A consumer toy brand wants an infrared-controlled toy robot for children from three years. It should look like a small tracked machine, with a smiling face, a scoop for one hand and a crane-style hook for the other. It drives, turns on the spot, dances, talks and lights its eyes. The child poses head, arms and hands, and they must stay put.

The brand sells on price and has the toy made under contract. The maker is a general toy factory: die casting, printing, sewing, moulding, spraying and assembly lines, with local suppliers of motors, electronics, turned parts, springs, magnets, textiles and packaging.

The hand remote (38 kHz) and the USB Micro-B lead are separate jobs. The toy is used indoors on hard floors, and will be dropped, held back and forced.

| Need | Target or limit |
|---|---|
| Volume | 100,000 a year |
| Factory cost, without remote | US$9 at most |
| Width × length × height, in any pose | 180 × 170 × 235 mm at most |
| Mass | 500 g at most |
| Speed | 0.15 to 0.3 m/s |
| Play time | 40 min at a mean 2.7 W |
| Charging | from 5 V, within 3 h; no running meanwhile |
| Load in each hand with which the arms stay put, at any angle | 20 g |
| Child's hand on hook or scoop, for a moment | 25 N downward |
| Head turned against its stop by an ear | 10 N |
| Wheels held or turned by a child | no damage |
| Remote range | 6 m, whichever way the robot faces |
| Safety | EN 71-1, ASTM F963, EN IEC 62115; battery reached only with a tool |

---

## What a child does to it

Three loads size the toy.

- **Hand on a tool.** The arm gives way until it meets its lower stop, 45° below level. There 25 N at the hook, 90 mm from the shoulder, makes 25 × 90 × cos 45° = 1.6 N·m.
- **Head turned by an ear.** 10 N at 44 mm makes 0.44 N·m.
- **Wheel turned by hand.** 10 N on a 30 mm tyre makes 150 mN·m, far more than driving needs.

Driving is light work. In a turn on the spot the front wheels skid sideways. With half of 4.2 N on them and friction of 0.4, that takes 2.1 × 0.4 × 67 = 56 N·mm, or 6 mN·m at each driven wheel.

## Tracks that don't run

| Choice | Option | At the brief's limits | Verdict |
|---|---|---|---|
| Tracks | running belts | two 300 mm belts with rollers at three corners each; every corner can pinch a finger | loses on cost and safety |
| | rigid ribbed shells over hidden wheels | one driven wheel and one idler a side | chosen |
| Steering | one motor, steering only in reverse | can't turn on the spot | loses |
| | one motor a side | turns and dances | chosen |
| Motor | across the pod | 36.7 mm long, so a pod of 41 mm at the tread | uses up most of the spare width |
| | along the pod, with a crown gear | 15.1 mm across its flats; tread 32.6 mm | chosen |
| Battery | three AAA NiMH | about 36 g, 32 mm side by side | heavier and wider |
| | one 14500 lithium-ion cell | 19 g, 14.5 mm | chosen |

The US$9 settles the first row. It also makes the gearbox bearings plain moulded holes.

The pods stand 3 mm off the floor on tyres and idlers. When the toy pushes against something its front can lift, so an 8 mm roller behind each wheel meets the floor at 13° of tilt.

## From 10,000 rpm to walking pace

A 130-size brushed motor turns 10,000 rpm free and gives 4 mN·m at stall. Stages of 10:26, 10:30, 10:30 and 12:30 make 58.5:1. At 7,600 rpm the wheel turns at 130 rpm, and π × 30 × 130 / 60 gives 0.20 m/s. The motor then gives 0.96 mN·m. With about half lost in the gears, some 25 mN·m reach the wheel, four times what the turn needs.

The axle is 2.5 mm steel. It runs in the gear case at one end and, through the clutch's hub, in the cover beside the wheel.

## A wheel that may be forced

150 mN·m at the wheel would put 20 N on the last 12-tooth pinion: 20 / (2 × 0.5 × 0.3) = 67 MPa, too much for moist nylon. So the output gear is loose on its axle, and a spring of about 12 N, 13 as it slips, presses its sloping face teeth into a clutch disc. It slips at about 60 mN·m, which leaves 27 MPa on that pinion. The drivers limit each motor to 0.74 A, about 70 mN·m at the wheel. Slip depends on the grease: 40 to 70 mN·m for friction of 0.1 to 0.25.

## Limbs that stay where they are put

A tight plastic fit would relax within months, so each shoulder has a spring. Wire of 1.3 mm in three coils gives 7.7 N/mm; pressed 3.2 mm, that is 25 N. It draws the arm onto the torso and a washer onto the wall inside: 25 × (8 + 6) × 0.23 = 80 mN·m. Arm and load need about 24.

Two lugs stop the arm. At 1.6 N·m each takes 99 N on 2.8 × 1.9 mm, or 19 MPa, if both bear alike.

The wrists turn all round on headed stems, with an O-ring for friction. The neck is a hollow spool with a greased O-ring. Its lug stops the head 45° each way, so that the wires don't wind up.

## Forty minutes from the belly

2.7 W for 40 min is 1.8 Wh. A 500 mAh cell at 3.7 V would hold 1.85, too little once it ages; the 700 mAh cell chosen holds 2.59. It lies low in the belly behind a door with two hooks and a captive screw. Two motors at their limit, speaker, eyes and electronics draw 2 × 0.74 + 0.4 + 0.04 + 0.06 = 1.98 A. That leaves the 2 A resettable fuse no margin, and it holds less when warm. What it carries in a warm belly has to be worked out before release, and the motors' limit lowered if that is too little. The charger's 5 V holds the load switch open, so the toy can't run while it charges.

## Hearing the remote from behind

One receiver behind the smoked face sees 75° each way. A second, in a window in the back, sees 65° each way. With the head straight, about 40° on each flank depends on reflections; with the head at its stop, about 85° on one flank. So each side of the torso needs a receiver too, looking straight out: with 65° each way it covers 25° to 155° from dead ahead, which closes both gaps. Its place clear of the arm has to be worked out, and the pair adds to the cost.

## Pieces and how they are made

At 100,000 a year moulds pay for nearly everything. Torso and head split left and right. With a front-and-back seam the shoulder bearings would be cut in two or need slides; this one leaves each whole, and traps neck, face and battery box as it closes. The moulds draw sideways, so most outer faces carry 1 to 1.5° of draft. Torso, head and pod walls are 2 mm, most smaller mouldings 1.2 to 1.6.

| Pieces | Material | Process |
|---|---|---|
| Torso and head halves, neck, arm shells and covers, battery box and door | ABS, yellow | injection moulding |
| Pod shells, chest plate, baffle, speaker clamp, wheels | ABS, black | injection moulding |
| Ears, hook, scoop, chest dome, gear cases and covers | ABS, grey | injection moulding |
| Face window | smoked PC | injection moulding |
| Motor pinion, second and output gears, shoulder retainers, idlers, heel rollers | acetal | injection moulding |
| Crown gear, third gear, clutch | PA6 | injection moulding |
| Tyres | TPE | injection moulding |
| Axles | C10C steel | cold heading, knurling, plating |
| Clutch and shoulder springs | spring steel | coiling |
| Three circuit boards | FR4 | etching, placing, soldering |

Acetal and PA6 alternate along the gear train, because unlike plastics wear each other less.

Motors, cell, speaker, switches, connectors, pins, O-rings, washers and 2.3 mm tapping screws are bought.

## Closing it up and opening it again

1. Build the gearboxes, grease them and close them into the pods.
2. Trap hook and scoop in the arms, and fix an arm to each torso half.
3. Close the head round face and neck.
4. Lay speaker, main board, chest, battery box and head in the left torso half. Plug the leads, fit the right half and drive four screws.
5. Plug each motor lead into the hollow tongue of its pod, push the tongue into the hip and fix it with two screws from below.
6. Fit cell and door.

Two wires cross each hip and five pass the neck with slack for its turn; none enter the arms. A pod comes off without opening the torso.

## Check against the brief

| Target | Verdict |
|---|---|
| 100,000 a year | the processes suit it; mould cavities and line time are to be worked out with the maker |
| US$9 | not costed yet, which must be done before release and with four receivers; rigid tracks, moulded bearings and identical gearboxes serve it |
| 180 × 170 × 235 mm | met: 160 × 147 × 210, arms near level for the length |
| 500 g | met: 425 g, estimated |
| 0.15 to 0.3 m/s | met at the cell's 3.7 V: 0.20; under the same load about 0.24 at 4.2 V, and, with the drivers' losses, just under 0.15 at 3.0 V, when the cell is nearly empty. But that load is four times the turn's. With the same loss in the gears and 6 mN·m at the wheel, the motor gives 0.48 + 6 / 58.5 = 0.58 mN·m and at 3.0 V turns 10,000 × (3.0 / 3.7 − 0.58 / 4) = 6,660 rpm: 0.18 m/s, and still over 0.16 after the drivers' losses. Quite unloaded, 4.2 V would give 0.305, so the speed straight ahead on a full cell is to be measured |
| 40 min | to be tested: the rated capacity gives 2.59 / 2.7 h = 58 min, or 46 with 80% of it left. A 500 mAh cell would give 41 when new, with no margin for fast discharge |
| Charge within 3 h, no running | 700 / 365 mA = 1.9 h plus the final taper, to be tested; lock-out met |
| Hold 20 g | shoulder met: 80 against 24 mN·m, still 35 at friction of 0.1; wrists to be tested, and the neck while the toy dances |
| 25 N on a tool | to be tested; 19 MPa in hook and lugs, an estimated 21 to 28 in the scoop's flange, against about 40 for ABS |
| 10 N at an ear | met: 6 MPa at the neck's lug, 7 on its keys, against the same 40 |
| Forced wheels | to be tested, with the slip torque |
| Remote at 6 m | missed on the flanks wherever nothing reflects the signal; to be tested all round with four receivers, also with the head at its stops and the arms raised |
| Safety standards | to be tested, drops onto a hard floor included; the battery door needs a screwdriver |

Trade-off accepted:

- Moves are timed, without encoders, and the idlers skid, so turns vary with the floor.

Still open:

- Below about 25° under level the scoop can meet torso or pod, depending on its wrist. The 25 N then bear on scoop and shell instead of the lugs. That case has yet to be calculated; if they can't take it, the lower stop must be raised.
- At the upper end of its friction range the clutch slips no earlier than the motor's limit. A wheel held back can then stall the motor at 0.74 A. Its heating must be calculated, and if it is too much, the clutch needs a softer spring.

The model that follows still has two receivers. I won't release it until the other two, in the torso's sides, are in.

design.py (build123d, millimetres) builds the pieces and their assembly, and ends with product, the parts list, where each made piece names the folder of its shop programs. Its other words: bodies: what moves as one, the first standing still; joins: how the copies of a body hold; joints: a tree, each at 0 in the pose drawn; stops: copies that meet at the end of a range; couples: gears, screws, belts and cables; rolls: how it runs on the floor; springs: their two ends; cables: drawn only; order: each copy with the way it comes from, and how far; show: about six seconds of the product at work; along: threaded on before the wire is fixed; yearly: how many are made in a year; spec: the ratings, loads, sizes and flows of such a product; drives: what moves each axis; tools: tool points with their payload. Part 1 of 3:

FILE: design.py
"""Tracked toy robot with a hook and a scoop. It faces -y; its own left is +x."""

from functools import cache
from math import acos, cos, degrees, pi, radians, sin, tan

from build123d import *


# Mouldings
WALL = 2.0  # torso, head and pods
THIN = 1.5  # small mouldings
RIB, TALL_RIB = 1.2, 0.9  # the second at the tip of ribs that draft thickens
DRAFT, LEAST_DRAFT = 1.0, 0.5
FIT, PLAY = 0.1, 0.2  # of seats, and of pieces that are trapped between two halves
BLEND = 0.8  # on the outer creases of head and torso
LIP, LIP_HEIGHT = 0.95, 1.2  # lapped seams
REACH = 60  # past the side of any shell
GATE_ROOM, GATE_STUB = 4, 0.5  # width and height of the room for the stub of a gate

# Tapping screws 2.3, their bosses and wells
SCREW_D, SCREW_HEAD_D, SCREW_HEAD_H = 2.3, 4.4, 1.9
LONG_SCREW, SHORT_SCREW = 8, 6
PILOT_D, CLEAR_D, BOSS_D = 1.9, 2.6, 4.8
BOSS_FLOOR = 0.7 * WALL  # bosses are cored down into the wall, so that its face doesn't sink
WELL_D = 4.8
WELL_FLOOR, BOSS_ENTRY = 1.6, 1.0

# Pods: profiles are (y, z), widths count outward from the pod's middle
POD_X, POD_SEAM, POD_FLOOR = 59, 2, 3
HUBS = [(-33.5, 22.5), (33.5, 22.5), (0, 62.5)]
TREAD_R, TREAD_W, TREAD_EDGE = 20.8, 16.3, 1.2
PLATE_W, PLATE_RIM = 15.8, 2.4
HUB_R, HUB_W, HUB_EDGE = 21, 18.6, 3
DISC_R, DISC_W, DISC_EDGE = 13.2, 21, 1.2
BAR_Z, BAR_H, BAR_W = 20.5, 19, 20.2
BAR_SLOT, BAR_SLOT_W = (40, 10), 18.2
CLEATS, CLEAT_PITCH, CLEAT_R, CLEAT_H, CLEAT_W = 13, 8, 1.4, 0.85, 11.5
STUDS, STUD_W = [(1, 33, 9.5), (11, 22, 7.5), (-11, 22, 7.5)], 20.3  # y, z, diameter
SPLINES, SPLINE_D = 10, 1.8  # round the upper stud
POD_SCREWS = [(-41, 25), (0, 51), (25, 44)]
TONGUE, TONGUE_BORE, HIP_WINDOW = (17, 8), (8.2, 5.2), (10, 6.4)  # the hollow hip tongue, and the way of its plug through the torso
TONGUE_TIP, TONGUE_RISE = 29.5, 7  # x of its tip, height above the belly
HIP_FLOOR = TONGUE_TIP - GATE_STUB  # the tongue is gated on its tip
HIP_SCREW_X, HIP_SCREW_SPAN, HIP_SEAT = 34, 12.6, 0.9
HIP_PAD, HIP_PAD_X = (26, 24), 44.4  # the thicker wall at the tongue's root

# Running gear, all
WHEEL_AT, TYRE_D, RIM_D, WHEEL_W = (33.5, 15), 30, 25, 6.4
BEAD = (0.7, 2)  # height and width of the ridge that keeps the tyre on
TYRE_STRETCH, TYRE_ROOM = 0.7, 1.2
TYRE_SLOT = (20.8, 56, 7.5)  # from y to y, and height
IDLER_AT, IDLER_D, IDLER_W = (-33.5, 7), 14, 6
PIN_D, PIN_L, PIN_BORE, PIN_SEAT = 2, 16, 2.15, 2.05
ROLLER_AT, ROLLER_D, ROLLER_W, ROLLER_SINK = (46, 6.6), 8, 3.6, 5.2  # the heel roller meets the floor at 13 degrees of tilt
ROLLER_BORE, ROLLER_PLAY, ROLLER_POCKET_D = 2.3, 0.4, 10  # the bore clears the pin's ridges, 2.15 across
HEEL_PIN_L, HEEL_PIN_HEAD = 12, (3.5, 1.2)  # grooved pin ISO 8746

# Gearbox: x runs from the axle to the motor, z along the axle toward the wheel
GEARBOX_W, GEARBOX_SLOPE = -4.3, 24  # its place in the pod
MODULE, PRESSURE, BACKLASH, SHIFT = 0.5, 20, 0.1, 0.3
MOTOR_TEETH, CROWN_TEETH, MOTOR_SHIFT = 10, 26, 0.15
SMALL_TEETH, LARGE_TEETH = 10, 30  # second and third stage
LAST_TEETH, OUTPUT_TEETH = 12, 30
THIRD_AT = MODULE * (LAST_TEETH + OUTPUT_TEETH) / 2
SECOND_AT = THIRD_AT + MODULE * (SMALL_TEETH + LARGE_TEETH) / 2
CROWN_AT = SECOND_AT + MODULE * (SMALL_TEETH + LARGE_TEETH) / 2
GEAR_W, GEAR_HUB_D, END_PLAY = 2, 3.8, 0.2
CROWN_Z = (-5, -4.5, -3.3, -2.1, 4)  # hub end, back, tooth root, tooth tip, pinion end
CROWN_R, CROWN_PLAY = (6.4, 7.4), 0.1
CROWN_PAD_D = 2.4  # backs the crown's rim under the mesh, so that 1.5 teeth or more stay engaged
SECOND_Z, THIRD_Z = (-2, -1.3, 3.6), (-1.6, 1.2, 6.6)  # hub end, wheel, pinion end
OUTPUT_Z, WHEEL_Z = 4.3, 10.4
PINION_AT, PINION_L = CROWN_AT + 5.6, 4.5
DOGS, DOG_R, DOG = 6, (2.8, 4.8), (2.5, 0.4, 0.6)  # slip teeth: root, crest and height at their mean radius
CLUTCH_D, CLUTCH_T, CLUTCH_HUB_D = 10.4, 1.8, 5
AXLE_D, AXLE_Z, COLLAR_D, COLLAR_Z = 2.5, (-9, 16.5), 5, (-6.6, -5.6)
KNURL_GRIP, PINION_GRIP = 0.04, 0.06  # under knurls that add 0.1 to the shafts' diameters
SPRING_D, SPRING_WIRE, SPRING_COILS, SPRING_FREE = 4.1, 0.6, 10, 13.7  # the axle guides it clear of the third gear
SPRING_FITTED = OUTPUT_Z - COLLAR_Z[1]
MOTOR_AT, MOTOR_D, MOTOR_FLATS, MOTOR_L = 44, 20.1, 15.1, 25  # 130 size
MOTOR_NOSE, MOTOR_TAIL, MOTOR_SHAFT = (6.15, 1.7), (9.9, 2.3), (2, 9.4)  # diameter, length
TAG_Y, TAG = 7.2, (4, 1.6, 0.3)  # motor terminals
CASE_WALL, CASE_R, CASE_MOTOR_R = 1.2, 9.5, 11.5
CASE_DEPTH, COVER_DEPTH, PIN_Z = 9, 9.7, -7.5
COVER_BOSS_D = 5  # the cover's bosses are recessed over the stubs of the gears' gates
CASE_SCREWS = [(35, 11.8), (35, -11.8)]
CRADLES = (14, 57)  # pod ribs and posts that hold the gearbox

# Torso: outlines are (y, z) on the seam, facets are three corners (x, y, z)
BELLY_FRONT, BELLY_SLOPE, BELLY_L = (-33.8, 51.2), 19.5, 89.5
BELLY_REAR = (BELLY_FRONT[0] + BELLY_L * cos(radians(BELLY_SLOPE)), BELLY_FRONT[1] + BELLY_L * sin(radians(BELLY_SLOPE)))
TORSO_BACK, TORSO_TOP = BELLY_REAR[0], 144.6
TORSO = [BELLY_FRONT, BELLY_REAR, (TORSO_BACK, 140), (46, TORSO_TOP), (-27.2, TORSO_TOP), (-43.6, 78.3)]
WAIST, BLADE, CHEST_CORNER = (42.6, -38, 78), (37.2, -22, 139.7), (37.4, -42.9, 78.3)
HIP_FACET = (WAIST, (41.7, 49, 94), (39, -31, 52))
TORSO_FACETS = [HIP_FACET, (WAIST, BLADE, (37.6, 50, 139.7)), (BLADE, (37.6, 50, 139.7), (33, -22, 144)),
                (WAIST, CHEST_CORNER, (32.2, -28.4, 137.2)), (WAIST, CHEST_CORNER, (37, -33.2, 52))]
TORSO_STEP = [(-45, 129.6), (-24.8, 139.6), (-24.2, 150), (-45, 150)]
RIDGE_TOP, RIDGE_W, RIDGE_Y = 146.3, 15.3, (-19, 43.5)
KEEL = (24, 0.8, 42)  # width, height, length
TORSO_SCREWS = [(42.2, 134, 0), (-16.4, 134, 140), (42.6, 85, -70), (-26.6, 60.4, -70)]  # y, z, way to the nearest wall
BELLY_WEB = 5  # joins the two lower wells' tubes to the belly, which they run into
TORSO_SPLIT = 22  # x at which the right half's wells meet the left half's short bosses
GRILLE = [(36.5, 111, 7), (32.5, 105.3, 6), (40.5, 105.3, 6), (31.8, 99.6, 7), (41.2, 99.6, 7), (32.7, 94, 5.5), (40.3, 94, 5.5)]
GRILLE_SLOT = 2
BLISTER_AT, BLISTER_D, BLISTER_X = (23, 119.5), 9, 41

# Chest: the raised frame, its black plate and the dome
CHEST_AT, CHEST_LEAN = (-45.6, 95.6), 10.7
FRAME = (24.9, 19.4, 29.7)  # half widths below and above, half height
FRAME_FLARE = (27, 45, 24)  # sides, top, bottom
PLATE, PLATE_SINK = (22.2, 17.5, 27.5), 0.8
FLANGE, FLANGE_SINK, FLANGE_T = 0.8, 2.45, 1.3
PLATE_RIBS = (20, -18)
DOME_Y, DOME_D, DOME_TOP, RING_D, RING_TOP = 11.5, 13.5, 4.6, 20, 1.4
DOME_FLANGE_D, DOME_LASH, BUTTON_TRAVEL = 16, 0.4, 0.25  # the lash keeps the switch from being held down
DOME_ROOM_D = 17.4  # round the flange and the stub of its gate
BUTTON_BOARD, BUTTON_BOARD_SINK, BUTTON_SCREW_Y = (22, 32), 9.2, 12
TACT = (6, 3.4, 3.5, 4.3)  # side, body height, stem diameter, overall height

# Shoulders and arms: x runs along the arm, z outward
SHOULDER_AT, ARM_X, ARM_DROOP = (3, 119.6), 55.5, 22.5
ARM_LOWEST, ARM_HIGHEST = 45, 60  # below and above level
CONE_X, CONE_D, CONE_FLARE = 43, 23.4, 42
CONE_WALL, BARREL_END, WASHER = 3.6, 2.4, (8.4, 16, 1.6)
LUG_R, LUG_ANGLE, LUG_H = (6.6, 9.4), 40, 1.9  # two stop lugs on the barrel, in slots of the cone
ARM_SPRING_D, ARM_SPRING_WIRE, ARM_SPRING_COILS, ARM_SPRING_FREE, ARM_SPRING_FITTED = 12, 1.3, 3, 12.2, 9
SPIGOT_D, SPIGOT_CORE, SPIGOT_FLATS, SPIGOT_KEY = 8.1, 4.6, 6, 4.5  # flats and screw engage before the spring is pressed
SPIGOT_L = CONE_WALL + WASHER[2] + ARM_SPRING_FITTED  # to its flats
RETAINER_HUB_D, RETAINER_FLATS, RETAINER_GAP = 11, 9.4, 0.5  # its rim meets the washer when the arm is levered outward
BALL_R, BALL_BEND, BALL_SWEEP = 11.5, 8, 55
PIP_R, PIP_RING, PIPS = 0.95, 6.3, 6
UPPER_ARM = (11.4, 5.2)  # height, half width
FOREARM_FROM, FOREARM, FOREARM_CHAMFER = 28, (21, 9.3), 2.8
SIDE_PAD, TOP_PAD, PAD_RISE, PAD_MARGIN = 13.6, 4.4, 0.8, 1.5
WRIST_AT, CUFF_D, CUFF_T = 52.3, 24.2, 1.4
ARM_SCREWS = [(43.4, 0), (-7.3, 3)]  # along the arm, and how far the boss passes the seam
ARM_RIB, ARM_RIB_AT, ARM_RIB_RISE = (36, RIB), 20.5, 3.5  # ribs of the cover that stand into the shell, against a sideways knock
ARM_RIBS = (-1.7, 1.7)
STEM_D, STEM_HEAD, WRIST_WALL = 10, (14, 1.4), 1.9
STEM_POCKET, STEM_POCKET_Y = 2, 2.2
CORD, CORD_SQUEEZED = 2, 1.75  # the wrist's friction O-ring

# Tools: x runs from the wrist to the tip
TOOL_FLANGE_T, TOOL_CROWN = 1.8, 3  # the crowned flange at its rim and in its middle
HOOK_BOSS = (15, 3.5)  # the round step under the pulley
PULLEY_AT, PULLEY_R, PULLEY_TOOTH, HOOK_W = 10, 9.2, 1.1, (4.6, 2.7)  # half widths at the pulley and at the bend
PULLEY_TEETH = (-120, -88, -56, 56, 88, 120)
PULLEY_DISC, PULLEY_NUT, PULLEY_EYE = (11, 2.2), (3.9, 3.2), 4
HOOK_BACK = [(14, 8.6), (22, 5.4), (35, 4)]
HOOK_BEND = [(41.6, -2.6), (33.5, -8.8)]
HOOK_POINT = [(31.2, -7), (30.8, -4.2)]
HOOK_THROAT = [(33.5, -5.2), (37.6, -2.5), (34, -0.2)]
HOOK_BELLY = [(20, -4.6), (14, -8)]
HOOK_RIM, HOOK_WEB, HOOK_KNEE = 1.1, 0.8, 22
SCOOP_W, SCOOP_R, SCOOP_BOWL, SCOOP_LIP, SCOOP_DRAFT = (26, 29.6), 10.5, (14, 12), 38.5, 1.5  # widths at wrist and lip
SCOOP_BAND, SCOOP_TEETH, SCOOP_TOOTH = (2.2, 0.4), 6, (2.8, 2.6)  # the side panels' margin and rise

# Neck and head
NECK_D, NECK_RANGE = 30, 45
NECK_WAIST_D, NECK_BORES, NECK_FLANGE_D, NECK_SEAT = 27.2, (22, 24), 32, 143.2
NECK_LUG, NECK_KEY = (20, 5.6, 1.9), (15, 4)  # reach, width and thickness
NECK_FOOT, NECK_STOP_Y, NECK_STOP = 3, 11, (2.4, 9)  # the lower flange's thickness and the ribs that stop the lug
NECK_RING, NECK_GROOVE, NECK_RING_Z = (25, 1.5), 2, 144.7  # the greased friction O-ring, which the collar squeezes by 17%
HEAD_FLOOR, HEAD_FRONT, HEAD_DRAFT = 155.8, -36.4, 1.5
HEAD = [(HEAD_FRONT, HEAD_FLOOR), (37, HEAD_FLOOR), (46.1, 168.7), (38, 201.6), (HEAD_FRONT, 209.3)]
TEMPLE, JAW = (30.8, -35, 199.3), (30.8, -35, 163.5)
HEAD_FACETS = [(TEMPLE, JAW, (27.8, 40, 193.2)), (TEMPLE, (27.8, 40, 193.2), (23, -40, 209)), (JAW, (27.8, 40, 162.5), (23.3, -35, 156.4))]
BROW, BROW_DRAFT = [(-43.6, 210.2), (-37.6, 194)], 6
FACE = [(22, 161), (27, 165.5), (27, 199), (21, 205.6)]  # (x, z) of the window's corners
FACE_Z, FACE_SINK, FACE_CROWN, FACE_FLANGE = 183, 1.5, 1.0, 0.6
FACE_SEAT, BAFFLE_RIBS, BAFFLE_LIP = HEAD_FRONT + 2.8, (171, 194), 0.9
HEAD_SCREWS = [(33.3, 193.2, 15), (-21.7, 201.2, 84), (33.3, 162.7, -60), (-22.2, 163.8, -90)]
HEAD_SPLIT = 10  # as TORSO_SPLIT
EYE_X, EYE_Z = 13.7, 188.5
EYES = [(way * EYE_X, EYE_Z - FACE_Z) for way in (-1, 1)]
EYE_TUBE_D, EYE_TUBE_L, EYE_BOARD_GAP = 11, 6, 8.2
RECEIVER, RECEIVER_LENS, RECEIVER_PITCH = (5, 7, 2.8), (4, 4.8), 2.54  # TSOP38238: body, lens and its height, legs
RECEIVER_LEG, RECEIVER_LEG_Z, RECEIVER_BEND = (0.5, 0.3), 1.1, 5.2  # section, height over the back, and from the lens to the bend
RECEIVER_AT, RECEIVER_STAND, RECEIVER_HOLE = (0, -7), 4.8, 10  # its lens stands through the baffle and sees 75 degrees each way
EYE_BOARD, EYE_SCREWS = (44, 23), [(-17, -7), (17, -7)]
EAR_Z, EAR_X, EAR_R = 179, 28.3, 15
EAR_FACE, EAR_FACE_AT, EAR_TILT = (11, 13), (-1.4, 9.4), 28.5
EAR_BANDS, EAR_RIM, EAR_DISH = [(13, 0.6), (6, 1.2)], 2, 0.7
EAR_SCREW_RISE = 3.5

# Battery box in the belly, speaker and main board, all
CELL_D, CELL_L, CELL_Y = 14.5, 52, 3.4  # protected 14500
FOAM, FOAM_SQUEEZED = 3, 2  # its pad
BAY_AT, BAY, BAY_DEPTH, BAY_WALL = 25, (53.4, 22.4), CELL_D + FOAM_SQUEEZED, 1.6
DOOR_T, DOOR_SCREW_Y, DOOR_SWING = 2, -8.9, 25
DOOR_TABS, DOOR_TAB, DOOR_HOOK, DOOR_HOOK_Z = (-21, 21), 8, 1.6, 2.6
DOOR_RIB, DOOR_RIB_Y = (51, 4.5), -4.8  # length and depth
SILL, SILL_X = (1.8, 2.3), 27.5  # width and height of the two sills on the belly that the door lies sunk between
KEEPER = (4.5, 0.5)  # the washer that keeps the screw in the door
BAY_TABS, BAY_TAB, BAY_LEDGE = (-11, 11), (8, 2), 2
CELL_SOCKET, FENCE_FROM, PAD = (-16, -8), -3, (30, 8)
LEAD_WINDOW_X = -7.2  # the battery lead's plug passes here, and its wires slide along a slot to the seat
SPEAKER_AT, SPEAKER_X, SPEAKER_D, SPEAKER_RIM = (33.5, 102), 34.5, 27, 2
MAGNET_D, SPEAKER_H, CLAMP_R, CLAMP_ANGLE = 13, 5, 16.8, 55
BOARD, BOARD_T, BOARD_AT = (50, 35), 1.6, (3.6, 23, 111)
BOARD_PEGS, PEG_HOLE, PEG_RISE = [(-17, 13), (21, -13.5)], 3.2, 0.8  # the first is tied to the back wall and takes the USB plug's push
POST_SPANS, BOARD_REST, BOARD_LEDGE = (10, 6, 6), (8, 15), (2.2, -17)  # crosses under and over the pegs and under the rest; reach and y of the ledge
PH_PITCH, PH_W, PH_H, PH_PLUG_H = 2, 4.5, 6, 8  # JST PH connectors
PH_WIRES = (4, 2)  # the hole for two wires behind an in-line socket
SOCKETS = {"left motor": (13, -13.5, 0), "right motor": (5, -13.5, 0), "cell": (-3, -13.5, 0),
           "speaker": (-11, -13.5, 0), "button": (21, -4.5, 90), "head": (-5.5, 14, 0)}  # x, y, angle
EYE_SOCKET, BUTTON_SOCKET = (0, 6, 0), (7.5, 0, 90)  # on the boards' backs
USB_Y, USB, USB_OVERHANG = 3.5, (5.6, 7.5, 2.6), 0.65  # USB Micro-B
USB_TAB, TAB_ROOT = (1.9, 10), 1  # the board's tab that brings the socket to the outside
SWITCH_LEGS = (8.2, 1.5)  # span and hole
SWITCH_Y, SWITCH, KNOB, SWITCH_TRAVEL = -11.6, (4.4, 8.6, 4.4), (4, 2), 2
LAMP_Y, LAMP = -4.4, (1, 0.8)  # the power and charge lamp at the board's edge
REAR_RECEIVER_AT, RECEIVER_FLARE = (-23.5, 13.5), 2.8  # the second receiver's legs; its window in the back opens 65 degrees each way and upward


# Frames that place the pieces
def slanted(angle):
    """The unit vector in the y-z plane, turned from +y toward +z."""
    return Vector(0, cos(radians(angle)), sin(radians(angle)))


def side_plane(x, at=(0, 0)):
    return Plane((x, *at[:2]), x_dir=(0, 1, 0), z_dir=(1, 0, 0))


def gearbox_plane(side):
    return Plane((side * (POD_X + GEARBOX_W), *WHEEL_AT), x_dir=slanted(180 - GEARBOX_SLOPE), z_dir=(side, 0, 0))


def arm_plane(side):
    return Plane((side * ARM_X, *SHOULDER_AT), x_dir=slanted(180 + ARM_DROOP), z_dir=(side, 0, 0))


def plane_at(plane, x=0, y=0, z=0, flip=False):
    """A plane parallel to another, at a point of it; flip turns it over about its x."""
    return Plane(plane.from_local_coords((x, y, z)), x_dir=plane.x_dir, z_dir=-plane.z_dir if flip else plane.z_dir)


UNDER = plane_at(Plane.XY, flip=True)
BELLY = Plane((0, 0, BELLY_FRONT[1] - BELLY_FRONT[0] * tan(radians(BELLY_SLOPE))), x_dir=(1, 0, 0), z_dir=slanted(90 + BELLY_SLOPE))
BAY_PLANE = plane_at(BELLY, y=BAY_AT, flip=True)
CHEST = Plane((0, *CHEST_AT), x_dir=(1, 0, 0), z_dir=slanted(180 - CHEST_LEAN))
FACE_PLANE = Plane((0, FACE_SEAT, FACE_Z), x_dir=(1, 0, 0), z_dir=(0, -1, 0))
BOARD_PLANE = Plane(BOARD_AT, x_dir=(0, -1, 0), z_dir=(-1, 0, 0))
EYE_BOARD_PLANE = plane_at(FACE_PLANE, z=-FLANGE_T - EYE_BOARD_GAP - BOARD_T)
BUTTON_BOARD_PLANE = plane_at(CHEST, y=DOME_Y, z=-BUTTON_BOARD_SINK - BOARD_T)
POD_PLANE = side_plane(POD_X)
CLAMP_SCREWS = [(way * CLAMP_R * cos(radians(CLAMP_ANGLE)), way * CLAMP_R * sin(radians(CLAMP_ANGLE))) for way in (1, -1)]
ON_BASE = (Align.CENTER, Align.CENTER, Align.MIN)


# Features that many pieces share
def slope(angle):
    return tan(radians(angle))


def turned(profile, on=Plane.XY):
    """An outline of (radius, height) revolved about the plane's normal."""
    with BuildPart() as body:
        with BuildSketch(Plane.XZ):
            with BuildLine():
                Polyline(profile, close=True)
            make_face()
        revolve(axis=Axis.Z)
    return on * body.part


def post(on, d, length, draft=LEAST_DRAFT):
    """A round post, d across on the plane; it narrows along the normal, or widens if the draft is negative."""
    return turned([(0, 0), (d / 2, 0), (d / 2 - length * slope(draft), length), (0, length)], on)


def tapered(sketch, on, length, draft=DRAFT):
    """A sketch raised from a plane, narrowing by the draft."""
    with BuildPart() as body:
        extrude(sketch, amount=length, dir=(0, 0, 1), taper=draft)
    return on * body.part


def block(on, size, length, draft=LEAST_DRAFT, angle=0):
    """A rib, lug or pocket: a rectangle raised from a plane; it narrows, or widens if the draft is negative."""
    with BuildPart() as body:
        for height in (0, length):
            with BuildSketch(Plane.XY.offset(height)):
                Rectangle(*(side - 2 * height * slope(draft) for side in size), rotation=angle)
        loft(ruled=True)
    return on * body.part


def sector_pair(on, radii, span, height, middle):
    """Two opposite sectors of a ring, raised from a plane."""
    with BuildPart() as sector:
        with BuildSketch(Plane.XZ):
            with Locations((radii[0], 0)):
                Rectangle(radii[1] - radii[0], height, align=Align.MIN)
        revolve(axis=Axis.Z, revolution_arc=span)
    return [on * sector.part.rotate(Axis.Z, middle + turn - span / 2) for turn in (0, 180)]


def tube(bore, d, length):
    """A washer, or the room that a coil spring takes."""
    with BuildPart() as body:
        Cylinder(d / 2, length, align=ON_BASE)
        Cylinder(bore / 2, length, align=ON_BASE, mode=Mode.SUBTRACT)
    return body.part


def outline(points, grow=0):
    with BuildSketch() as sketch:
        with BuildLine():
            Polyline(points, close=True)
        make_face()
        if grow:
            offset(amount=grow, kind=Kind.INTERSECTION)
    return sketch.sketch


def facet(a, b, c):
    """The plane through three corners, facing away from the seam."""
    normal = (Vector(b) - Vector(a)).cross(Vector(c) - Vector(a))
    return Plane(a, z_dir=normal if normal.X > 0 else -normal)


def drafted(profile, draft=DRAFT):
    """The faces that rise from an anticlockwise outline on the seam."""
    return [Plane((0, *a), z_dir=Vector(0, b[1] - a[1], a[0] - b[0]).normalized() + Vector(slope(draft), 0, 0))
            for a, b in zip(profile, [*profile[1:], profile[0]])]


def faceted(planes, inset=0):
    """The left half of a faceted body: a blank trimmed by each plane."""
    with BuildPart() as body:
        Box(REACH, 4 * REACH, 4 * REACH, align=(Align.MIN, Align.CENTER, Align.MIN))
        for plane in planes:
            split(bisect_by=plane.offset(-inset), keep=Keep.BOTTOM)
    return body.part


def blended(half):
    """A half with its creases rounded; the seam stays sharp."""
    with BuildPart() as body:
        add(half)
        fillet([edge for edge in body.edges() if edge.center().X > FIT], BLEND)
    return body.part


def well(on, length=REACH + TORSO_SPLIT):
    """The room for a screw's head and its driver; the plane lies where the halves meet and faces into the half."""
    return post(on.offset(BOSS_ENTRY + WELL_FLOOR), WELL_D, length, -LEAST_DRAFT)


def well_tube(on):
    return post(on, WELL_D + 2 * RIB, REACH + TORSO_SPLIT, -LEAST_DRAFT)


def well_bore(on):
    """The pilot for the mating boss and the screw's clearance hole."""
    mouth, floor = BOSS_D / 2 + FIT / 2, BOSS_ENTRY + WELL_FLOOR
    return turned([(0, 0), (mouth + 0.2, 0), (mouth, 0.4), (mouth, BOSS_ENTRY), (CLEAR_D / 2, BOSS_ENTRY), (CLEAR_D / 2, floor + FIT), (0, floor + FIT)], on)


def boss(on, length=REACH):
    return post(on, BOSS_D, length, -LEAST_DRAFT)


def seat_hole(on, depth, d, draft=0):
    """A cored hole with a lead-in."""
    return turned([(0, 0), (d / 2 + 0.3, 0), (d / 2, 0.4), (d / 2 - depth * slope(draft), depth), (0, depth)], on)


def pilot(on, depth):
    """The hole that a tapping screw cuts its thread in."""
    return seat_hole(on, depth, PILOT_D, LEAST_DRAFT)


def deep_pilot(on, room):
    """A pilot that is cored down to the floor of the room that its boss stands in."""
    return [pilot(on, BOSS_ENTRY + WALL), *inside(room, [pilot(on, REACH / 2)])]


def tie(y, z, angle, start=WALL, width=TALL_RIB):
    """The web from a boss, a post or a well's tube to the nearest wall."""
    reach = slanted(angle) * BOSS_D
    return block(side_plane(start, (y + reach.Y, z + reach.Z)), (2 * BOSS_D, width), REACH, -LEAST_DRAFT, angle)


def cross(on, span):
    """A post of two crossed ribs."""
    return block(on, (span, TALL_RIB), REACH, -LEAST_DRAFT) + block(on, (TALL_RIB, span), REACH, -LEAST_DRAFT)


def inside(body, features):
    """Ribs and bosses, trimmed where they run into the middle of the wall."""
    return [solid for feature in features for solid in (feature & body).solids()]


def across_seam(body):
    """A half, and all the room on the other side of its seam."""
    return body + block(plane_at(side_plane(0), flip=True), (4 * REACH, 8 * REACH), REACH, 0)


def screw_bosses(shape, screws, split):
    """The left half's short bosses, tied to the walls, and their pilots; shape(inset) gives the body."""
    tops = [side_plane(split - BOSS_ENTRY, at) for at in screws]
    bosses = [boss(side_plane(split, at)) + post(plane_at(side_plane(split, at), flip=True), BOSS_D, BOSS_ENTRY) + tie(*at, split + WALL) for at in screws]
    return inside(shape(WALL / 2), bosses), [hole for on in tops for hole in deep_pilot(on, shape(BOSS_FLOOR))]


def screw_tubes(shape, screws, split):
    """The right half's wells, whose tubes reach over the seam to the bosses, and their bores."""
    tips = [side_plane(-split, at) for at in screws]
    return inside(across_seam(shape(WALL / 2)), [well_tube(on) + tie(*at) - well(on) for on, at in zip(tips, screws)]), [well_bore(on) for on in tips]


def seam_face(body):
    return body.faces().filter_by(Plane.YZ).sort_by(Axis.X)[0]


def lip(shape):
    """The left half's lip; shape(inset) gives the body."""
    return Solid.extrude((seam_face(shape(WALL - LIP)) - seam_face(shape(WALL))).face(), (-LIP_HEIGHT, 0, 0))


def rebate(shape):
    return Solid.extrude((seam_face(shape(WALL - LIP - FIT / 2)) - seam_face(shape(WALL + FIT))).face(), (LIP_HEIGHT + FIT, 0, 0))


def ph_size(poles, inset=0):
    return (poles + 1) * PH_PITCH - 0.1 - 2 * inset, PH_W - 2 * inset


def mirrored(shape, about):
    with BuildPart() as body:
        add(shape)
        mirror(about=about, mode=Mode.REPLACE)
    return body.part


# Pods: x and y of these pieces are the robot's y and z, and z points outward
def pod_seam(half, at=(0, 0)):
    """A plane on the seam that faces into the outer (1) or the inner (-1) half."""
    return plane_at(Plane.XY, *at[:2], POD_SEAM, flip=half < 0)


def tread_outline(inset=0):
    with BuildSketch() as sketch:
        add(outline(HUBS))
        offset(amount=TREAD_R - inset, kind=Kind.ARC)
    return sketch.sketch


def seam_outline(inset):
    with BuildSketch() as sketch:
        add(tread_outline(inset))
        split(bisect_by=Plane((0, POD_FLOOR + inset, 0), z_dir=(0, 1, 0)))
    return sketch.sketch


def rounded_post(on, d, length, edge, draft=DRAFT):
    with BuildPart() as body:
        add(post(Plane.XY, d, length, draft))
        fillet(body.edges().group_by(Axis.Z)[-1], edge)
    return on * body.part


def cleat_places():
    """The point of each cleat, at an even pitch from the top round both ends."""
    (end_y, end_z), (_, top_z) = HUBS[1:]
    run = Vector(end_y, end_z - top_z)
    corner = run.get_angle(Vector(1, 0))
    arc, places = TREAD_R * radians(corner), []
    for k in range(CLEATS):
        along = (k + 0.5) * CLEAT_PITCH
        straight = min(max(along - arc, 0), run.length)
        angle = 90 - degrees((along - straight) / TREAD_R)
        at = Vector(0, top_z) + run.normalized() * straight + Vector(TREAD_R + CLEAT_H - CLEAT_R, 0).rotate(Axis.Z, angle)
        places += [(at.X, at.Y), (-at.X, at.Y)]
    return places


@cache
def pod_body(half, inset=0):
    """One half, drawn upward from the seam; with an inset, the room inside it."""
    rise = lambda width: width - half * POD_SEAM - inset
    with BuildPart() as body:
        add(tapered(tread_outline(inset), Plane.XY, rise(PLATE_W if inset else TREAD_W)))
        if not inset:
            fillet(body.edges().group_by(Axis.Z)[-1], TREAD_EDGE)
            add(tapered(tread_outline(PLATE_RIM), Plane.XY.offset(rise(PLATE_W)), WALL, 0), mode=Mode.SUBTRACT)
        for hub in HUBS:
            on = plane_at(Plane.XY, *hub)
            add(rounded_post(on, 2 * (TREAD_R - inset - 0.3 if inset else HUB_R), rise(HUB_W), HUB_EDGE - inset))
            if half > 0 or hub != HUBS[2]:
                add(rounded_post(on.offset(rise(PLATE_W) - 1), 2 * (DISC_R - inset), DISC_W - PLATE_W + 1, DISC_EDGE, 3))
        if half > 0:
            bar = plane_at(Plane.XY, 0, BAR_Z, rise(PLATE_W) - 1)
            top = BAR_SLOT_W + 0.3 if inset else BAR_W
            add(block(bar, (2 * HUBS[1][0], BAR_H + 0.6 - 2 * inset), top - PLATE_W + 1, 3))
            if not inset:
                add(block(bar.offset(BAR_SLOT_W - PLATE_W + 1), BAR_SLOT, WALL + 1, -3), mode=Mode.SUBTRACT)
        else:
            for y, z, d in STUDS:
                add(rounded_post(plane_at(Plane.XY, y, z, rise(PLATE_W) - 1), d - 1.5 * inset, STUD_W - PLATE_W + 1, 0.8))
            if not inset:
                y, z, d = STUDS[0]
                spline = rounded_post(Plane.XY, SPLINE_D, STUD_W - PLATE_W, SPLINE_D / 3)
                with Locations((y, z, rise(PLATE_W) - 1)), PolarLocations(d / 2 - SPLINE_D / 6, SPLINES, start_angle=90):
                    add(spline)
        split(bisect_by=Plane((0, POD_FLOOR + inset, 0), z_dir=(0, 1, -slope(DRAFT))))
        if half < 0:
            mirror(about=Plane.XY, mode=Mode.REPLACE)
    placed = Pos(Z=POD_SEAM) * body.part
    return placed if half > 0 else placed.split(in_pod(facet(*HIP_FACET)).offset(inset), Keep.TOP)


def in_pod(plane):
    return Plane(POD_PLANE.location.inverse() * plane.location)


def tongue_plane(x):
    """Across the hip tongue, facing outward."""
    return Plane(BELLY.from_local_coords((x, 0, TONGUE_RISE)), x_dir=BELLY.y_dir, z_dir=(1, 0, 0))


def hip_screw_planes(side=1):
    return [plane_at(BELLY, side * HIP_SCREW_X, way * HIP_SCREW_SPAN / 2, HIP_SEAT) for way in (1, -1)]


def hip_pilots():
    return [pilot(in_pod(on.offset(TONGUE_RISE - TONGUE[1] / 2 - HIP_SEAT - FIT)), TONGUE[1] - 0.9) for on in hip_screw_planes()]


def hip_socket_seat():
    """The pocket in the tongue's tip that holds the motor's socket, with a lead-in."""
    tip = in_pod(tongue_plane(TONGUE_TIP))
    return block(tip, ph_size(2, -FIT), PH_H, 0) + block(tip, ph_size(2, -FIT - 0.3), 0.4, 45)


@cache
def pod_skin(half):
    """The outside of a half with its cleats; the inner one has the screw wells, the hip tongue with its socket's seat, and the heel's boss."""
    with BuildPart() as skin:
        add(pod_body(half))
        length = CLEAT_W - half * POD_SEAM
        cleat = rounded_post(Plane.XY, 2 * CLEAT_R, length, CLEAT_R - 0.3, LEAST_DRAFT)
        add([pod_seam(half, at) * cleat for at in cleat_places()])
        if half < 0:
            add(block(in_pod(tongue_plane(TONGUE_TIP)), TONGUE, POD_X - PLATE_W - TONGUE_TIP, -LEAST_DRAFT))
            chamfer(skin.edges().group_by(Axis.Z)[0], 0.4)
            add(rounded_post(pod_seam(half, ROLLER_AT), BOSS_D, HEEL_PIN_L + WALL + 1, 1, LEAST_DRAFT))
            add(hip_socket_seat(), mode=Mode.SUBTRACT)
            add([well(pod_seam(half, at)) for at in POD_SCREWS], mode=Mode.SUBTRACT)
    return skin.part


def pod_openings(half):
    """Where the idler and the tyre come through the floor."""
    depth = GEARBOX_W + WHEEL_Z + WHEEL_W + TYRE_ROOM - POD_SEAM if half > 0 else LIP_HEIGHT
    idler = pod_seam(half, (IDLER_AT[0], POD_FLOOR)).offset(-LIP_HEIGHT)
    start, end, height = TYRE_SLOT
    return [block(idler, (IDLER_D + 1, IDLER_D / 2), LIP_HEIGHT + IDLER_W / 2 + 0.5, DRAFT),
            block(pod_seam(1, ((start + end) / 2, POD_FLOOR)), (end - start, 2 * height), depth, DRAFT),
            post(pod_seam(1, WHEEL_AT), TYRE_D + 2, depth, DRAFT)]


def idler_bearing(half):
    """A boss, and the seat in it for the idler's pin; a thinner core runs on past the pin's end."""
    on = pod_seam(half, IDLER_AT).offset(IDLER_W / 2 + 0.5)
    return boss(on), [seat_hole(on, (PIN_L - IDLER_W) / 2 - 0.5 + FIT, PIN_SEAT), *inside(pod_body(half, WALL), [post(on, PIN_D - 0.4, REACH / 2)])]


def roller_seat():
    """The face that the heel roller runs against, looking into its boss."""
    return pod_seam(-1, ROLLER_AT).offset(ROLLER_SINK)


def roller_pocket():
    return post(plane_at(roller_seat(), flip=True), ROLLER_POCKET_D, ROLLER_SINK + LIP_HEIGHT, -DRAFT)


@cache
def make_left_outer_pod():
    box = in_pod(gearbox_plane(1))
    bearing, pin_holes = idler_bearing(1)
    with BuildPart() as shell:
        add(pod_skin(1))
        add(pod_body(1, WALL), mode=Mode.SUBTRACT)
        add(tapered(seam_outline(WALL - LIP - FIT / 2), pod_seam(1), LIP_HEIGHT + FIT, 0), mode=Mode.SUBTRACT)
        add(pod_openings(1), mode=Mode.SUBTRACT)
        clip = pod_body(1, WALL / 2)
        add(inside(clip, [bearing, *(boss(pod_seam(1, at)) for at in POD_SCREWS)]))
        add([post(pod_seam(-1, at), BOSS_D, BOSS_ENTRY) for at in POD_SCREWS])
        # Posts that hold the gearbox down in its cradle
        holders = [plane_at(box, x, 0, COVER_DEPTH) for x in (CROWN_AT - 6, CRADLES[1])]
        add(inside(clip, [boss(on) for on in holders]))
        add(inside(pod_body(1, WALL), [post(on, CLEAR_D, REACH / 2) for on in holders]), mode=Mode.SUBTRACT)
        add([*pin_holes, *(hole for at in POD_SCREWS for hole in deep_pilot(pod_seam(1, at).offset(-BOSS_ENTRY), pod_body(1, WALL)))], mode=Mode.SUBTRACT)
    return shell.part


def gearbox_cradle():
    """Four ribs, notched to the gear case."""
    box = in_pod(gearbox_plane(1))
    top = plane_at(box, z=-MOTOR_TAIL[0] / 2 - 0.4, flip=True)
    end = MOTOR_AT + MOTOR_L + CASE_WALL
    with BuildPart() as ribs:
        add([block(plane_at(top, x), (RIB, 2 * (r + 3)), REACH / 4, -LEAST_DRAFT) for x, r in zip(CRADLES, (CASE_R, CASE_MOTOR_R))])
        add([block(plane_at(top, x), (length, RIB), REACH / 4, -LEAST_DRAFT) for x, length in ((-CASE_R - 4, 12), (end, 7))])
        add(tapered(case_outline(-FIT), plane_at(box, flip=True), CASE_DEPTH), mode=Mode.SUBTRACT)
    return ribs.solids()


@cache
def make_left_inner_pod():
    bearing, pin_holes = idler_bearing(-1)
    with BuildPart() as shell:
        add(pod_skin(-1))
        add(pod_body(-1, WALL), mode=Mode.SUBTRACT)
        with BuildSketch(pod_seam(1)):
            add(seam_outline(WALL - LIP))
            add(seam_outline(WALL), mode=Mode.SUBTRACT)
        extrude(amount=LIP_HEIGHT)
        add(pod_openings(-1), mode=Mode.SUBTRACT)
        tubes = [well_tube(pod_seam(-1, at)) - well(pod_seam(-1, at)) for at in POD_SCREWS]
        pad = block(plane_at(in_pod(tongue_plane(HIP_PAD_X)), flip=True), HIP_PAD, 2 * WALL, -DRAFT)
        add(inside(pod_body(-1, WALL / 2), [bearing, boss(roller_seat()), pad, *tubes, *gearbox_cradle()]))
        add([*pin_holes, *(well_bore(pod_seam(-1, at)) for at in POD_SCREWS)], mode=Mode.SUBTRACT)
        add(roller_pocket(), mode=Mode.SUBTRACT)
        add(seat_hole(roller_seat(), HEEL_PIN_L - ROLLER_W - 2 * ROLLER_PLAY, PIN_D - KNURL_GRIP), mode=Mode.SUBTRACT)
        behind = TONGUE_TIP + PH_H + THIN
        add(block(in_pod(tongue_plane(behind)), TONGUE_BORE, POD_X - PLATE_W + WALL - behind, -LEAST_DRAFT), mode=Mode.SUBTRACT)
        add(block(in_pod(tongue_plane(behind - THIN)), PH_WIRES, THIN, 0), mode=Mode.SUBTRACT)
        add(hip_pilots(), mode=Mode.SUBTRACT)
    return shell.part


def make_right_outer_pod():
    return mirrored(make_left_outer_pod(), Plane.XY)


def make_right_inner_pod():
    return mirrored(make_left_inner_pod(), Plane.XY)


# Gearbox, the same in both pods
def case_outline(inset=0):
    start, end = MOTOR_AT - CASE_WALL - FIT + inset, MOTOR_AT + MOTOR_L + CASE_WALL + FIT - inset
    with BuildSketch() as sketch:
        with BuildLine():
            r, wide = CASE_R - inset, CASE_MOTOR_R - inset
            Polyline((0, -r), (start, -r), (start, -wide), (end, -wide), (end, wide), (start, wide), (start, r), (0, r))
            ThreePointArc((0, r), (-r, 0), (0, -r))
        make_face()
    return sketch.sketch


def case_skin(depth):
    with BuildPart() as skin:
        add(tapered(case_outline(), Plane.XY, depth))
        for at in CASE_SCREWS:
            add(post(plane_at(Plane.XY, *at), BOSS_D + 2 * FIT + RIB, depth if depth == CASE_DEPTH else BOSS_ENTRY + WELL_FLOOR, DRAFT))
    return skin.part


def case_half(depth, gear_ends, pin_end, boss_d=2 * PIN_D, recess=0):
    """A half drawn upward from the seam; gear_ends are the heights at which the three gears end, and each gets its end play."""
    floor = depth - CASE_WALL
    motor = Plane((MOTOR_AT, 0, 0), x_dir=(0, 1, 0), z_dir=(1, 0, 0))
    with BuildPart() as half:
        add(case_skin(depth))
        add(tapered(case_outline(CASE_WALL), Plane.XY, floor), mode=Mode.SUBTRACT)
        add(block(plane_at(Plane.XY, MOTOR_AT - FIT - CASE_WALL / 2), (CASE_WALL - FIT, 2 * CASE_R - CASE_WALL), floor + FIT, -LEAST_DRAFT))
        for x in (MOTOR_AT + 5, MOTOR_AT + MOTOR_L - 5):
            add(block(plane_at(Plane.XY, x, 0, MOTOR_FLATS / 2), (RIB, MOTOR_D / 2), floor - MOTOR_FLATS / 2 + FIT, 0))
        add(post(motor.offset(-3), MOTOR_NOSE[0] + FIT, 4, 0), mode=Mode.SUBTRACT)
        add(post(motor.offset(MOTOR_L - 1), MOTOR_TAIL[0] + FIT, 4, 0), mode=Mode.SUBTRACT)
        add(block(motor.offset(MOTOR_L - 1), (2 * TAG_Y + TAG[1] + 1, 2), 4, 0), mode=Mode.SUBTRACT)
        for x, end, play in zip((THIRD_AT, SECOND_AT, CROWN_AT), gear_ends, (END_PLAY, END_PLAY, CROWN_PLAY)):
            on = plane_at(Plane.XY, x, 0, end + play)
            add(post(on, boss_d, floor - end, -DRAFT))
            if recess:
                add(post(on, GATE_ROOM, recess, DRAFT), mode=Mode.SUBTRACT)
            add(seat_hole(on.offset(recess), pin_end - end - play - recess, PIN_SEAT), mode=Mode.SUBTRACT)
    return half.part


@cache
def make_gear_case():
    with BuildPart() as case:
        add(case_half(CASE_DEPTH, [-THIRD_Z[0], -SECOND_Z[0], -CROWN_Z[0]], -PIN_Z))
        pad = 2 * CROWN_PLAY - CROWN_Z[1]
        add(post(plane_at(Plane.XY, CROWN_AT + CROWN_R[0], 0, pad), CROWN_PAD_D, CASE_DEPTH - CASE_WALL / 2 - pad, -DRAFT))
        journal = Plane.XY.offset(END_PLAY - COLLAR_Z[0])
        add(post(journal, COLLAR_D + 0.4, CASE_WALL, 0))
        add(seat_hole(journal, CASE_DEPTH, AXLE_D + 0.15), mode=Mode.SUBTRACT)
        for at in CASE_SCREWS:
            add(post(plane_at(Plane.XY, *at, flip=True), BOSS_D - 0.4, BOSS_ENTRY))
            add(pilot(plane_at(Plane.XY, *at, -BOSS_ENTRY), CASE_DEPTH), mode=Mode.SUBTRACT)
        mirror(about=Plane.XY, mode=Mode.REPLACE)
    return case.part


@cache
def make_gear_cover():
    with BuildPart() as cover:
        add(case_half(COVER_DEPTH, [THIRD_Z[2], SECOND_Z[2], CROWN_Z[4]], PIN_Z + PIN_L + PLAY, COVER_BOSS_D, GATE_STUB))
        add(seat_hole(Plane.XY.offset(COVER_DEPTH - CASE_WALL), COVER_DEPTH, CLUTCH_HUB_D + 0.2), mode=Mode.SUBTRACT)
        for at in CASE_SCREWS:
            add(post(plane_at(Plane.XY, *at), BOSS_D - 0.3, BOSS_ENTRY, 0), mode=Mode.SUBTRACT)
            add(post(plane_at(Plane.XY, *at), CLEAR_D, COVER_DEPTH, 0), mode=Mode.SUBTRACT)
    return cover.part


def half_tooth(teeth, shift, r):
    """Half the angle that an involute tooth covers at a radius."""
    pitch_r, angle = MODULE * teeth / 2, radians(PRESSURE)
    roll = acos(min(pitch_r * cos(angle) / r, 1))
    thickness = MODULE * (pi / 2 + 2 * shift * tan(angle)) - BACKLASH / 2
    return thickness / (2 * pitch_r) + tan(angle) - angle - (tan(roll) - roll)


def gear_outline(teeth, shift, phase=0):
    """Involute teeth; phase is the first tooth's angle in pitches."""
    pitch_r = MODULE * teeth / 2
    root, tip = pitch_r + MODULE * (shift - 1.25), pitch_r + MODULE * (shift + 1)
    start = max(root, pitch_r * cos(radians(PRESSURE)))
    flank = [start, start + 0.4 * (tip - start), tip]

    def point(k, way, r):
        angle = 2 * pi * (k + phase) / teeth + way * half_tooth(teeth, shift, r)
        return r * cos(angle), r * sin(angle)

    with BuildLine() as tooth:
        ThreePointArc([point(0, -1, r) for r in flank])
        Line(point(0, -1, tip), point(0, 1, tip))
        ThreePointArc([point(0, 1, r) for r in flank])
        gap = [point(0, 1, root), point(1, -1, root)] if root < start else []
        Polyline(point(0, 1, start), *gap, point(1, -1, start))
    return Face(Wire([edge.rotate(Axis.Z, 360 * k / teeth) for k in range(teeth) for edge in tooth.edges()]))


@cache
def make_motor_pinion():
    with BuildPart() as pinion:
        extrude(gear_outline(MOTOR_TEETH, MOTOR_SHIFT), amount=PINION_L, dir=(0, 0, 1))
        add(post(Plane.XY, MOTOR_SHAFT[0] - PINION_GRIP, PINION_L, 0), mode=Mode.SUBTRACT)
    return pinion.part


def crown_tooth(r):
    """The section of a face tooth at a radius: the rack that the motor pinion rolls on there."""
    rolling_r = r * MOTOR_TEETH / CROWN_TEETH
    flank = tan(acos(MODULE * MOTOR_TEETH / 2 * cos(radians(PRESSURE)) / rolling_r))
    half = pi * r / CROWN_TEETH - rolling_r * half_tooth(MOTOR_TEETH, MOTOR_SHIFT, rolling_r) - BACKLASH / 2
    root, tip = (half - (z + rolling_r) * flank for z in CROWN_Z[2:4])
    return Plane.YZ.offset(r) * outline([(-root, CROWN_Z[2] - FIT), (root, CROWN_Z[2] - FIT), (tip, CROWN_Z[3]), (-tip, CROWN_Z[3])])

@cache
def make_crown_gear():
    hub, back, root, _, end = CROWN_Z
    with BuildPart() as tooth:
        loft([crown_tooth(r) for r in CROWN_R], ruled=True)
    with BuildPart() as crown:
        add(turned([(0, hub), (GEAR_HUB_D / 2, hub), (GEAR_HUB_D / 2, back), (CROWN_R[1] + FIT, back), (CROWN_R[1] + FIT, root), (0, root)]))
        with PolarLocations(0, CROWN_TEETH, start_angle=180 / CROWN_TEETH):
            add(tooth.part)
        add(tapered(gear_outline(SMALL_TEETH, SHIFT, 0.5), Plane.XY.offset(root), end - root, 0))
        add(post(Plane.XY.offset(hub), PIN_BORE, end - hub, 0), mode=Mode.SUBTRACT)
    return crown.part


def cluster_gear(pinion_teeth, heights):
    hub, wheel, end = heights
    with BuildPart() as gear:
        with BuildSketch(Plane.XY.offset(wheel)):
            add(gear_outline(LARGE_TEETH, -SHIFT))
        extrude(amount=GEAR_W)
        with BuildSketch(Plane.XY.offset(wheel + GEAR_W)):
            add(gear_outline(pinion_teeth, SHIFT, 0.5))
        extrude(amount=end - wheel - GEAR_W)
        add(post(plane_at(UNDER, z=-wheel), GEAR_HUB_D, wheel - hub, 0))
        add(post(Plane.XY.offset(hub), PIN_BORE, end - hub, 0), mode=Mode.SUBTRACT)
    return gear.part


@cache
def make_second_gear():
    return cluster_gear(SMALL_TEETH, SECOND_Z)


@cache
def make_third_gear():
    return cluster_gear(LAST_TEETH, THIRD_Z)


def dog(play=0):
    """One slip tooth, which widens with the radius so that its whole flank bears. The flanks lean 60 degrees from the axis.

    With 13 N of spring, and the sliding gear's drag in its mesh and bore, it lets go at 60 mN m (friction 0.2; 40 at 0.1, 70 at 0.25).
    """
    height = DOG[2] + play
    with BuildPart() as tooth:
        for r in (DOG_R[0] - 3 * play, DOG_R[1] + 3 * play):
            root, crest = (width * r / sum(DOG_R) + play for width in DOG[:2])
            with BuildSketch(Plane.YZ.offset(r)):
                add(outline([(-root, 0), (root, 0), (crest, height), (-crest, height)]))
        loft(ruled=True)
    return tooth.part


@cache
def make_output_gear():
    with BuildPart() as gear:
        extrude(gear_outline(OUTPUT_TEETH, -SHIFT), amount=GEAR_W, dir=(0, 0, 1))
        tooth = dog()
        with Locations((0, 0, GEAR_W)), PolarLocations(0, DOGS):
            add(tooth)
        add(seat_hole(Plane.XY, GEAR_W, AXLE_D + 0.15), mode=Mode.SUBTRACT)
    return gear.part


@cache
def make_clutch():
    length = WHEEL_Z - OUTPUT_Z - GEAR_W
    with BuildPart() as clutch:
        Cylinder(CLUTCH_D / 2 + 0.6, CLUTCH_T, align=ON_BASE)
        Cylinder(CLUTCH_HUB_D / 2, length, align=ON_BASE)
        chamfer(clutch.edges().group_by(Axis.Z)[-1], 0.3)
        groove = dog(0.03)
        with PolarLocations(0, DOGS):
            add(groove, mode=Mode.SUBTRACT)
        add(seat_hole(Plane.XY, length, AXLE_D - KNURL_GRIP), mode=Mode.SUBTRACT)
    return clutch.part


def axle_profile():
    r, collar, (start, end), (low, high) = AXLE_D / 2, COLLAR_D / 2, AXLE_Z, COLLAR_Z
    return [(0, start), (r - 0.3, start), (r, start + 0.3), (r, low), (collar - 0.2, low), (collar, low + 0.2), (collar, high - 0.2),
            (collar - 0.2, high), (r, high), (r, end - 0.3), (r - 0.3, end), (0, end)]


@cache
def make_axle():
    with BuildPart() as axle:  # knurled under the clutch and the wheel
        add(turned(axle_profile()))
    return axle.part


@cache
def make_clutch_spring():
    return tube(SPRING_D - 2 * SPRING_WIRE, SPRING_D, SPRING_FITTED)


def spoked_half(outer, width, hub_d):
    """Half the section of a wheel with a rim, a web in the middle and a hub, from the rim inward."""
    rim, web, lean = outer - THIN, THIN / 2, width / 2 * slope(DRAFT)
    return [(outer - lean, width / 2), (rim + lean, width / 2), (rim, web), (hub_d / 2 + lean, web), (hub_d / 2, width / 2), (0, width / 2)]


@cache
def make_wheel():
    half = [(RIM_D / 2 + BEAD[0], BEAD[1] / 4), (RIM_D / 2, BEAD[1] / 2), *spoked_half(RIM_D / 2, WHEEL_W, CLUTCH_HUB_D + 0.6)]
    with BuildPart() as wheel:
        add(turned([*half, *((r, -z) for r, z in reversed(half))]))
        add(seat_hole(Plane.XY.offset(-WHEEL_W / 2), WHEEL_W, AXLE_D - KNURL_GRIP), mode=Mode.SUBTRACT)
    return wheel.part


@cache
def make_tyre():
    bore = (RIM_D - TYRE_STRETCH) / 2
    half = [(bore + BEAD[0], BEAD[1] / 4), (bore, BEAD[1] / 2), (bore, WHEEL_W / 2), (TYRE_D / 2, WHEEL_W / 2)]
    with BuildPart() as tyre:
        add(turned([*half, *((r, -z) for r, z in reversed(half))]))
        fillet(tyre.edges().filter_by(GeomType.CIRCLE).group_by(SortBy.RADIUS)[-1], 1)
    return tyre.part


@cache
def make_idler():
    half = spoked_half(IDLER_D / 2, IDLER_W, BOSS_D - 0.4)
    half[:1] = [(IDLER_D / 2, 0.5), (IDLER_D / 2 - 0.3, IDLER_W / 2)]
    with BuildPart() as idler:
        add(turned([*half, *((r, -z) for r, z in reversed(half))]))
        Cylinder(PIN_BORE / 2, IDLER_W, mode=Mode.SUBTRACT)
    return idler.part


@cache
def make_heel_roller():
    """Keeps the toy from rearing over when it pushes, and lets it roll back onto its tyres."""
    with BuildPart() as roller:
        Cylinder(ROLLER_D / 2, ROLLER_W)
        fillet(roller.edges().filter_by(GeomType.CIRCLE), 1)
        Cylinder(ROLLER_BORE / 2, ROLLER_W, mode=Mode.SUBTRACT)
    return roller.part


# Torso
def chest_facets():
    (low, high, half), (side, top, bottom) = FRAME, FRAME_FLARE
    at = CHEST.from_local_coords
    face = Plane(CHEST.origin, z_dir=CHEST.z_dir + Vector(slope(DRAFT), 0, 0))
    flank = facet(at((low, -half, 0)), at((high, half, 0)), at((high + slope(side), half, -1)))
    ends = [Plane(at((0, way * half, 0)), z_dir=(CHEST.y_dir * way + CHEST.z_dir * slope(flare)).normalized() + Vector(slope(DRAFT), 0, 0))
            for way, flare in ((1, top), (-1, bottom))]
    return [face, flank, *ends, Plane((0, TORSO_STEP[2][0], 0), z_dir=(0, 1, 0)), plane_at(BELLY, z=WALL, flip=True)]


def ridge(inset, front):
    rear, top, fall = RIDGE_Y[1], RIDGE_TOP, 8
    profile = [(front - 2, top - fall), (rear + 2, top - fall), (rear + 2, top - 2), (rear, top), (front, top), (front - 2, top - 2)]
    flank = Plane((RIDGE_W, 0, top), z_dir=(1, 0, 0.7))
    return faceted([*drafted(profile, LEAST_DRAFT), flank], inset)


@cache
def torso_body(inset=0):
    """The left half; with an inset, the room inside it."""
    with BuildPart() as body:
        trunk, frame = faceted([*drafted(TORSO), *(facet(*corners) for corners in TORSO_FACETS)], inset), faceted(chest_facets(), inset)
        add(trunk if inset else blended(trunk))
        add(faceted(drafted(TORSO_STEP, -DRAFT), -inset), mode=Mode.SUBTRACT)
        add(frame if inset else blended(frame))
        add(ridge(inset, NECK_FLANGE_D / 2 + 4 if inset else RIDGE_Y[0]))
        crest = CONE_X - inset * CONE_WALL / WALL
        add(post(plane_at(side_plane(crest, SHOULDER_AT), flip=True), CONE_D + inset / 2, 7 - inset / 2, -CONE_FLARE))
    return body.part


def hip_socket(grow):
    """Its play lies above the tongue, which the screws draw down."""
    return block(plane_at(tongue_plane(HIP_FLOOR - grow - FIT), 0, FIT / 2), (TONGUE[0] + 2 * grow, TONGUE[1] + 2 * min(grow, THIN)), CONE_X - HIP_FLOOR + grow, -LEAST_DRAFT)


def shoulder_slots():
    """The arm's lugs run in them, and meet their ends."""
    floor = side_plane(CONE_X - LUG_H - PLAY, SHOULDER_AT)
    return sector_pair(floor, (LUG_R[0] - PLAY, LUG_R[1] + PLAY), ARM_LOWEST + ARM_HIGHEST + LUG_ANGLE, CONE_WALL, 90 + (ARM_LOWEST - ARM_HIGHEST) / 2)


def hip_screw_holes():
    seat = SCREW_HEAD_D / 2 + 0.4
    return [turned([(0, -WALL), (seat, -WALL), (seat, 0), (CLEAR_D / 2, 0), (CLEAR_D / 2, WALL + 0.5), (0, WALL + 0.5)], on) for on in hip_screw_planes()]


@cache
def torso_skin(side):
    """The outside of a half, drawn on the left: the grille's side has a blister, the other the screw wells."""
    with BuildPart() as skin:
        add(torso_body())
        keel = Plane(BELLY.from_local_coords((0, BELLY_FRONT[0] / cos(radians(BELLY_SLOPE)) + 0.6 + KEEL[2] / 2, 0)), x_dir=BELLY.y_dir, z_dir=(1, 0, 0))
        add(block(keel, (KEEL[2], 2 * KEEL[1]), KEEL[0] / 2, DRAFT))
        sills = Plane(BAY_PLANE.origin, x_dir=BELLY.y_dir, z_dir=(1, 0, 0))
        add(block(sills, (BAY[1] + 2 * (BAY_WALL + SILL[0] + 2 * PLAY), 2 * SILL[1]), SILL_X))
        add([hip_socket(FIT), *shoulder_slots()], mode=Mode.SUBTRACT)
        if side > 0:
            add(rounded_post(side_plane(BLISTER_X - 3, BLISTER_AT), BLISTER_D, 3, 1))
        else:
            add([well(side_plane(-TORSO_SPLIT, at)) for at in TORSO_SCREWS], mode=Mode.SUBTRACT)
    return skin.part


def plate_outline(grow=0):
    low, high, half = PLATE
    return outline([(-low, -half), (low, -half), (high, half), (-high, half)], grow)


def plate_opening():
    """Its upper and lower edges have draft."""
    low, high, half = PLATE
    corners = [(-2 * LIP_HEIGHT, -half - 0.3), (low, -half), (high, half), (-2 * LIP_HEIGHT, half + 0.3)]
    return tapered(outline(corners), plane_at(CHEST, z=-FLANGE_SINK), WALL + 1, 0)


def bay_opening():
    x, y = (size / 2 + BAY_WALL + FIT for size in BAY)
    corners = [(-2 * LIP_HEIGHT, -y - 0.3), (x, -y), (x, y), (-2 * LIP_HEIGHT, y + 0.3)]
    return tapered(outline(corners), plane_at(BELLY, y=BAY_AT, z=-SILL[1] - 1), SILL[1] + 2 * WALL, 0)


def neck_stop():
    """The rib that the neck's lug meets."""
    with BuildPart() as stop:
        add(block(side_plane(0, (NECK_STOP_Y, NECK_SEAT)), NECK_STOP, REACH, -LEAST_DRAFT))
        normal = Vector(1, 0).rotate(Axis.Z, -NECK_RANGE)
        split(bisect_by=Plane(normal * NECK_LUG[1] / 2, z_dir=normal))
    return stop.part


def board_spot(at):
    """The y and z of a point of the main board."""
    point = BOARD_PLANE.from_local_coords(at)
    return point.Y, point.Z


def board_posts(side):
    """The main board lies on the left half's posts, on two pegs."""
    under, over, rest = POST_SPANS
    pegs = [board_spot(at) for at in BOARD_PEGS]
    if side < 0:
        tips = [side_plane(BOARD_T + FIT - BOARD_AT[0], at) for at in pegs]
        return [cross(on, over) - post(on, PEG_HOLE + 2 * PLAY, PEG_RISE + PLAY, 0) for on in tips]
    tops, (reach, ledge) = [side_plane(BOARD_AT[0], at) for at in pegs], BOARD_LEDGE
    posts = [cross(on, under) for on in tops]
    for on in (plane_at(top, flip=True) for top in tops):
        r = (PEG_HOLE - FIT) / 2
        peg = turned([(0, 0), (r, 0), (r, BOARD_T), (r - 0.5, BOARD_T + PEG_RISE), (0, BOARD_T + PEG_RISE)], on)
        posts.append(peg & (block(on, (under, TALL_RIB), 2 * BOARD_T, 0) + block(on, (TALL_RIB, under), 2 * BOARD_T, 0)))
    ledge_plane = side_plane(BOARD_AT[0], (TORSO_BACK - WALL, BOARD_AT[2] + ledge))
    return [*posts, tie(*pegs[0], 0, BOARD_AT[0] + WALL), cross(side_plane(BOARD_AT[0], board_spot(BOARD_REST)), rest),
            block(ledge_plane, (2 * reach, TALL_RIB), REACH, -LEAST_DRAFT)]
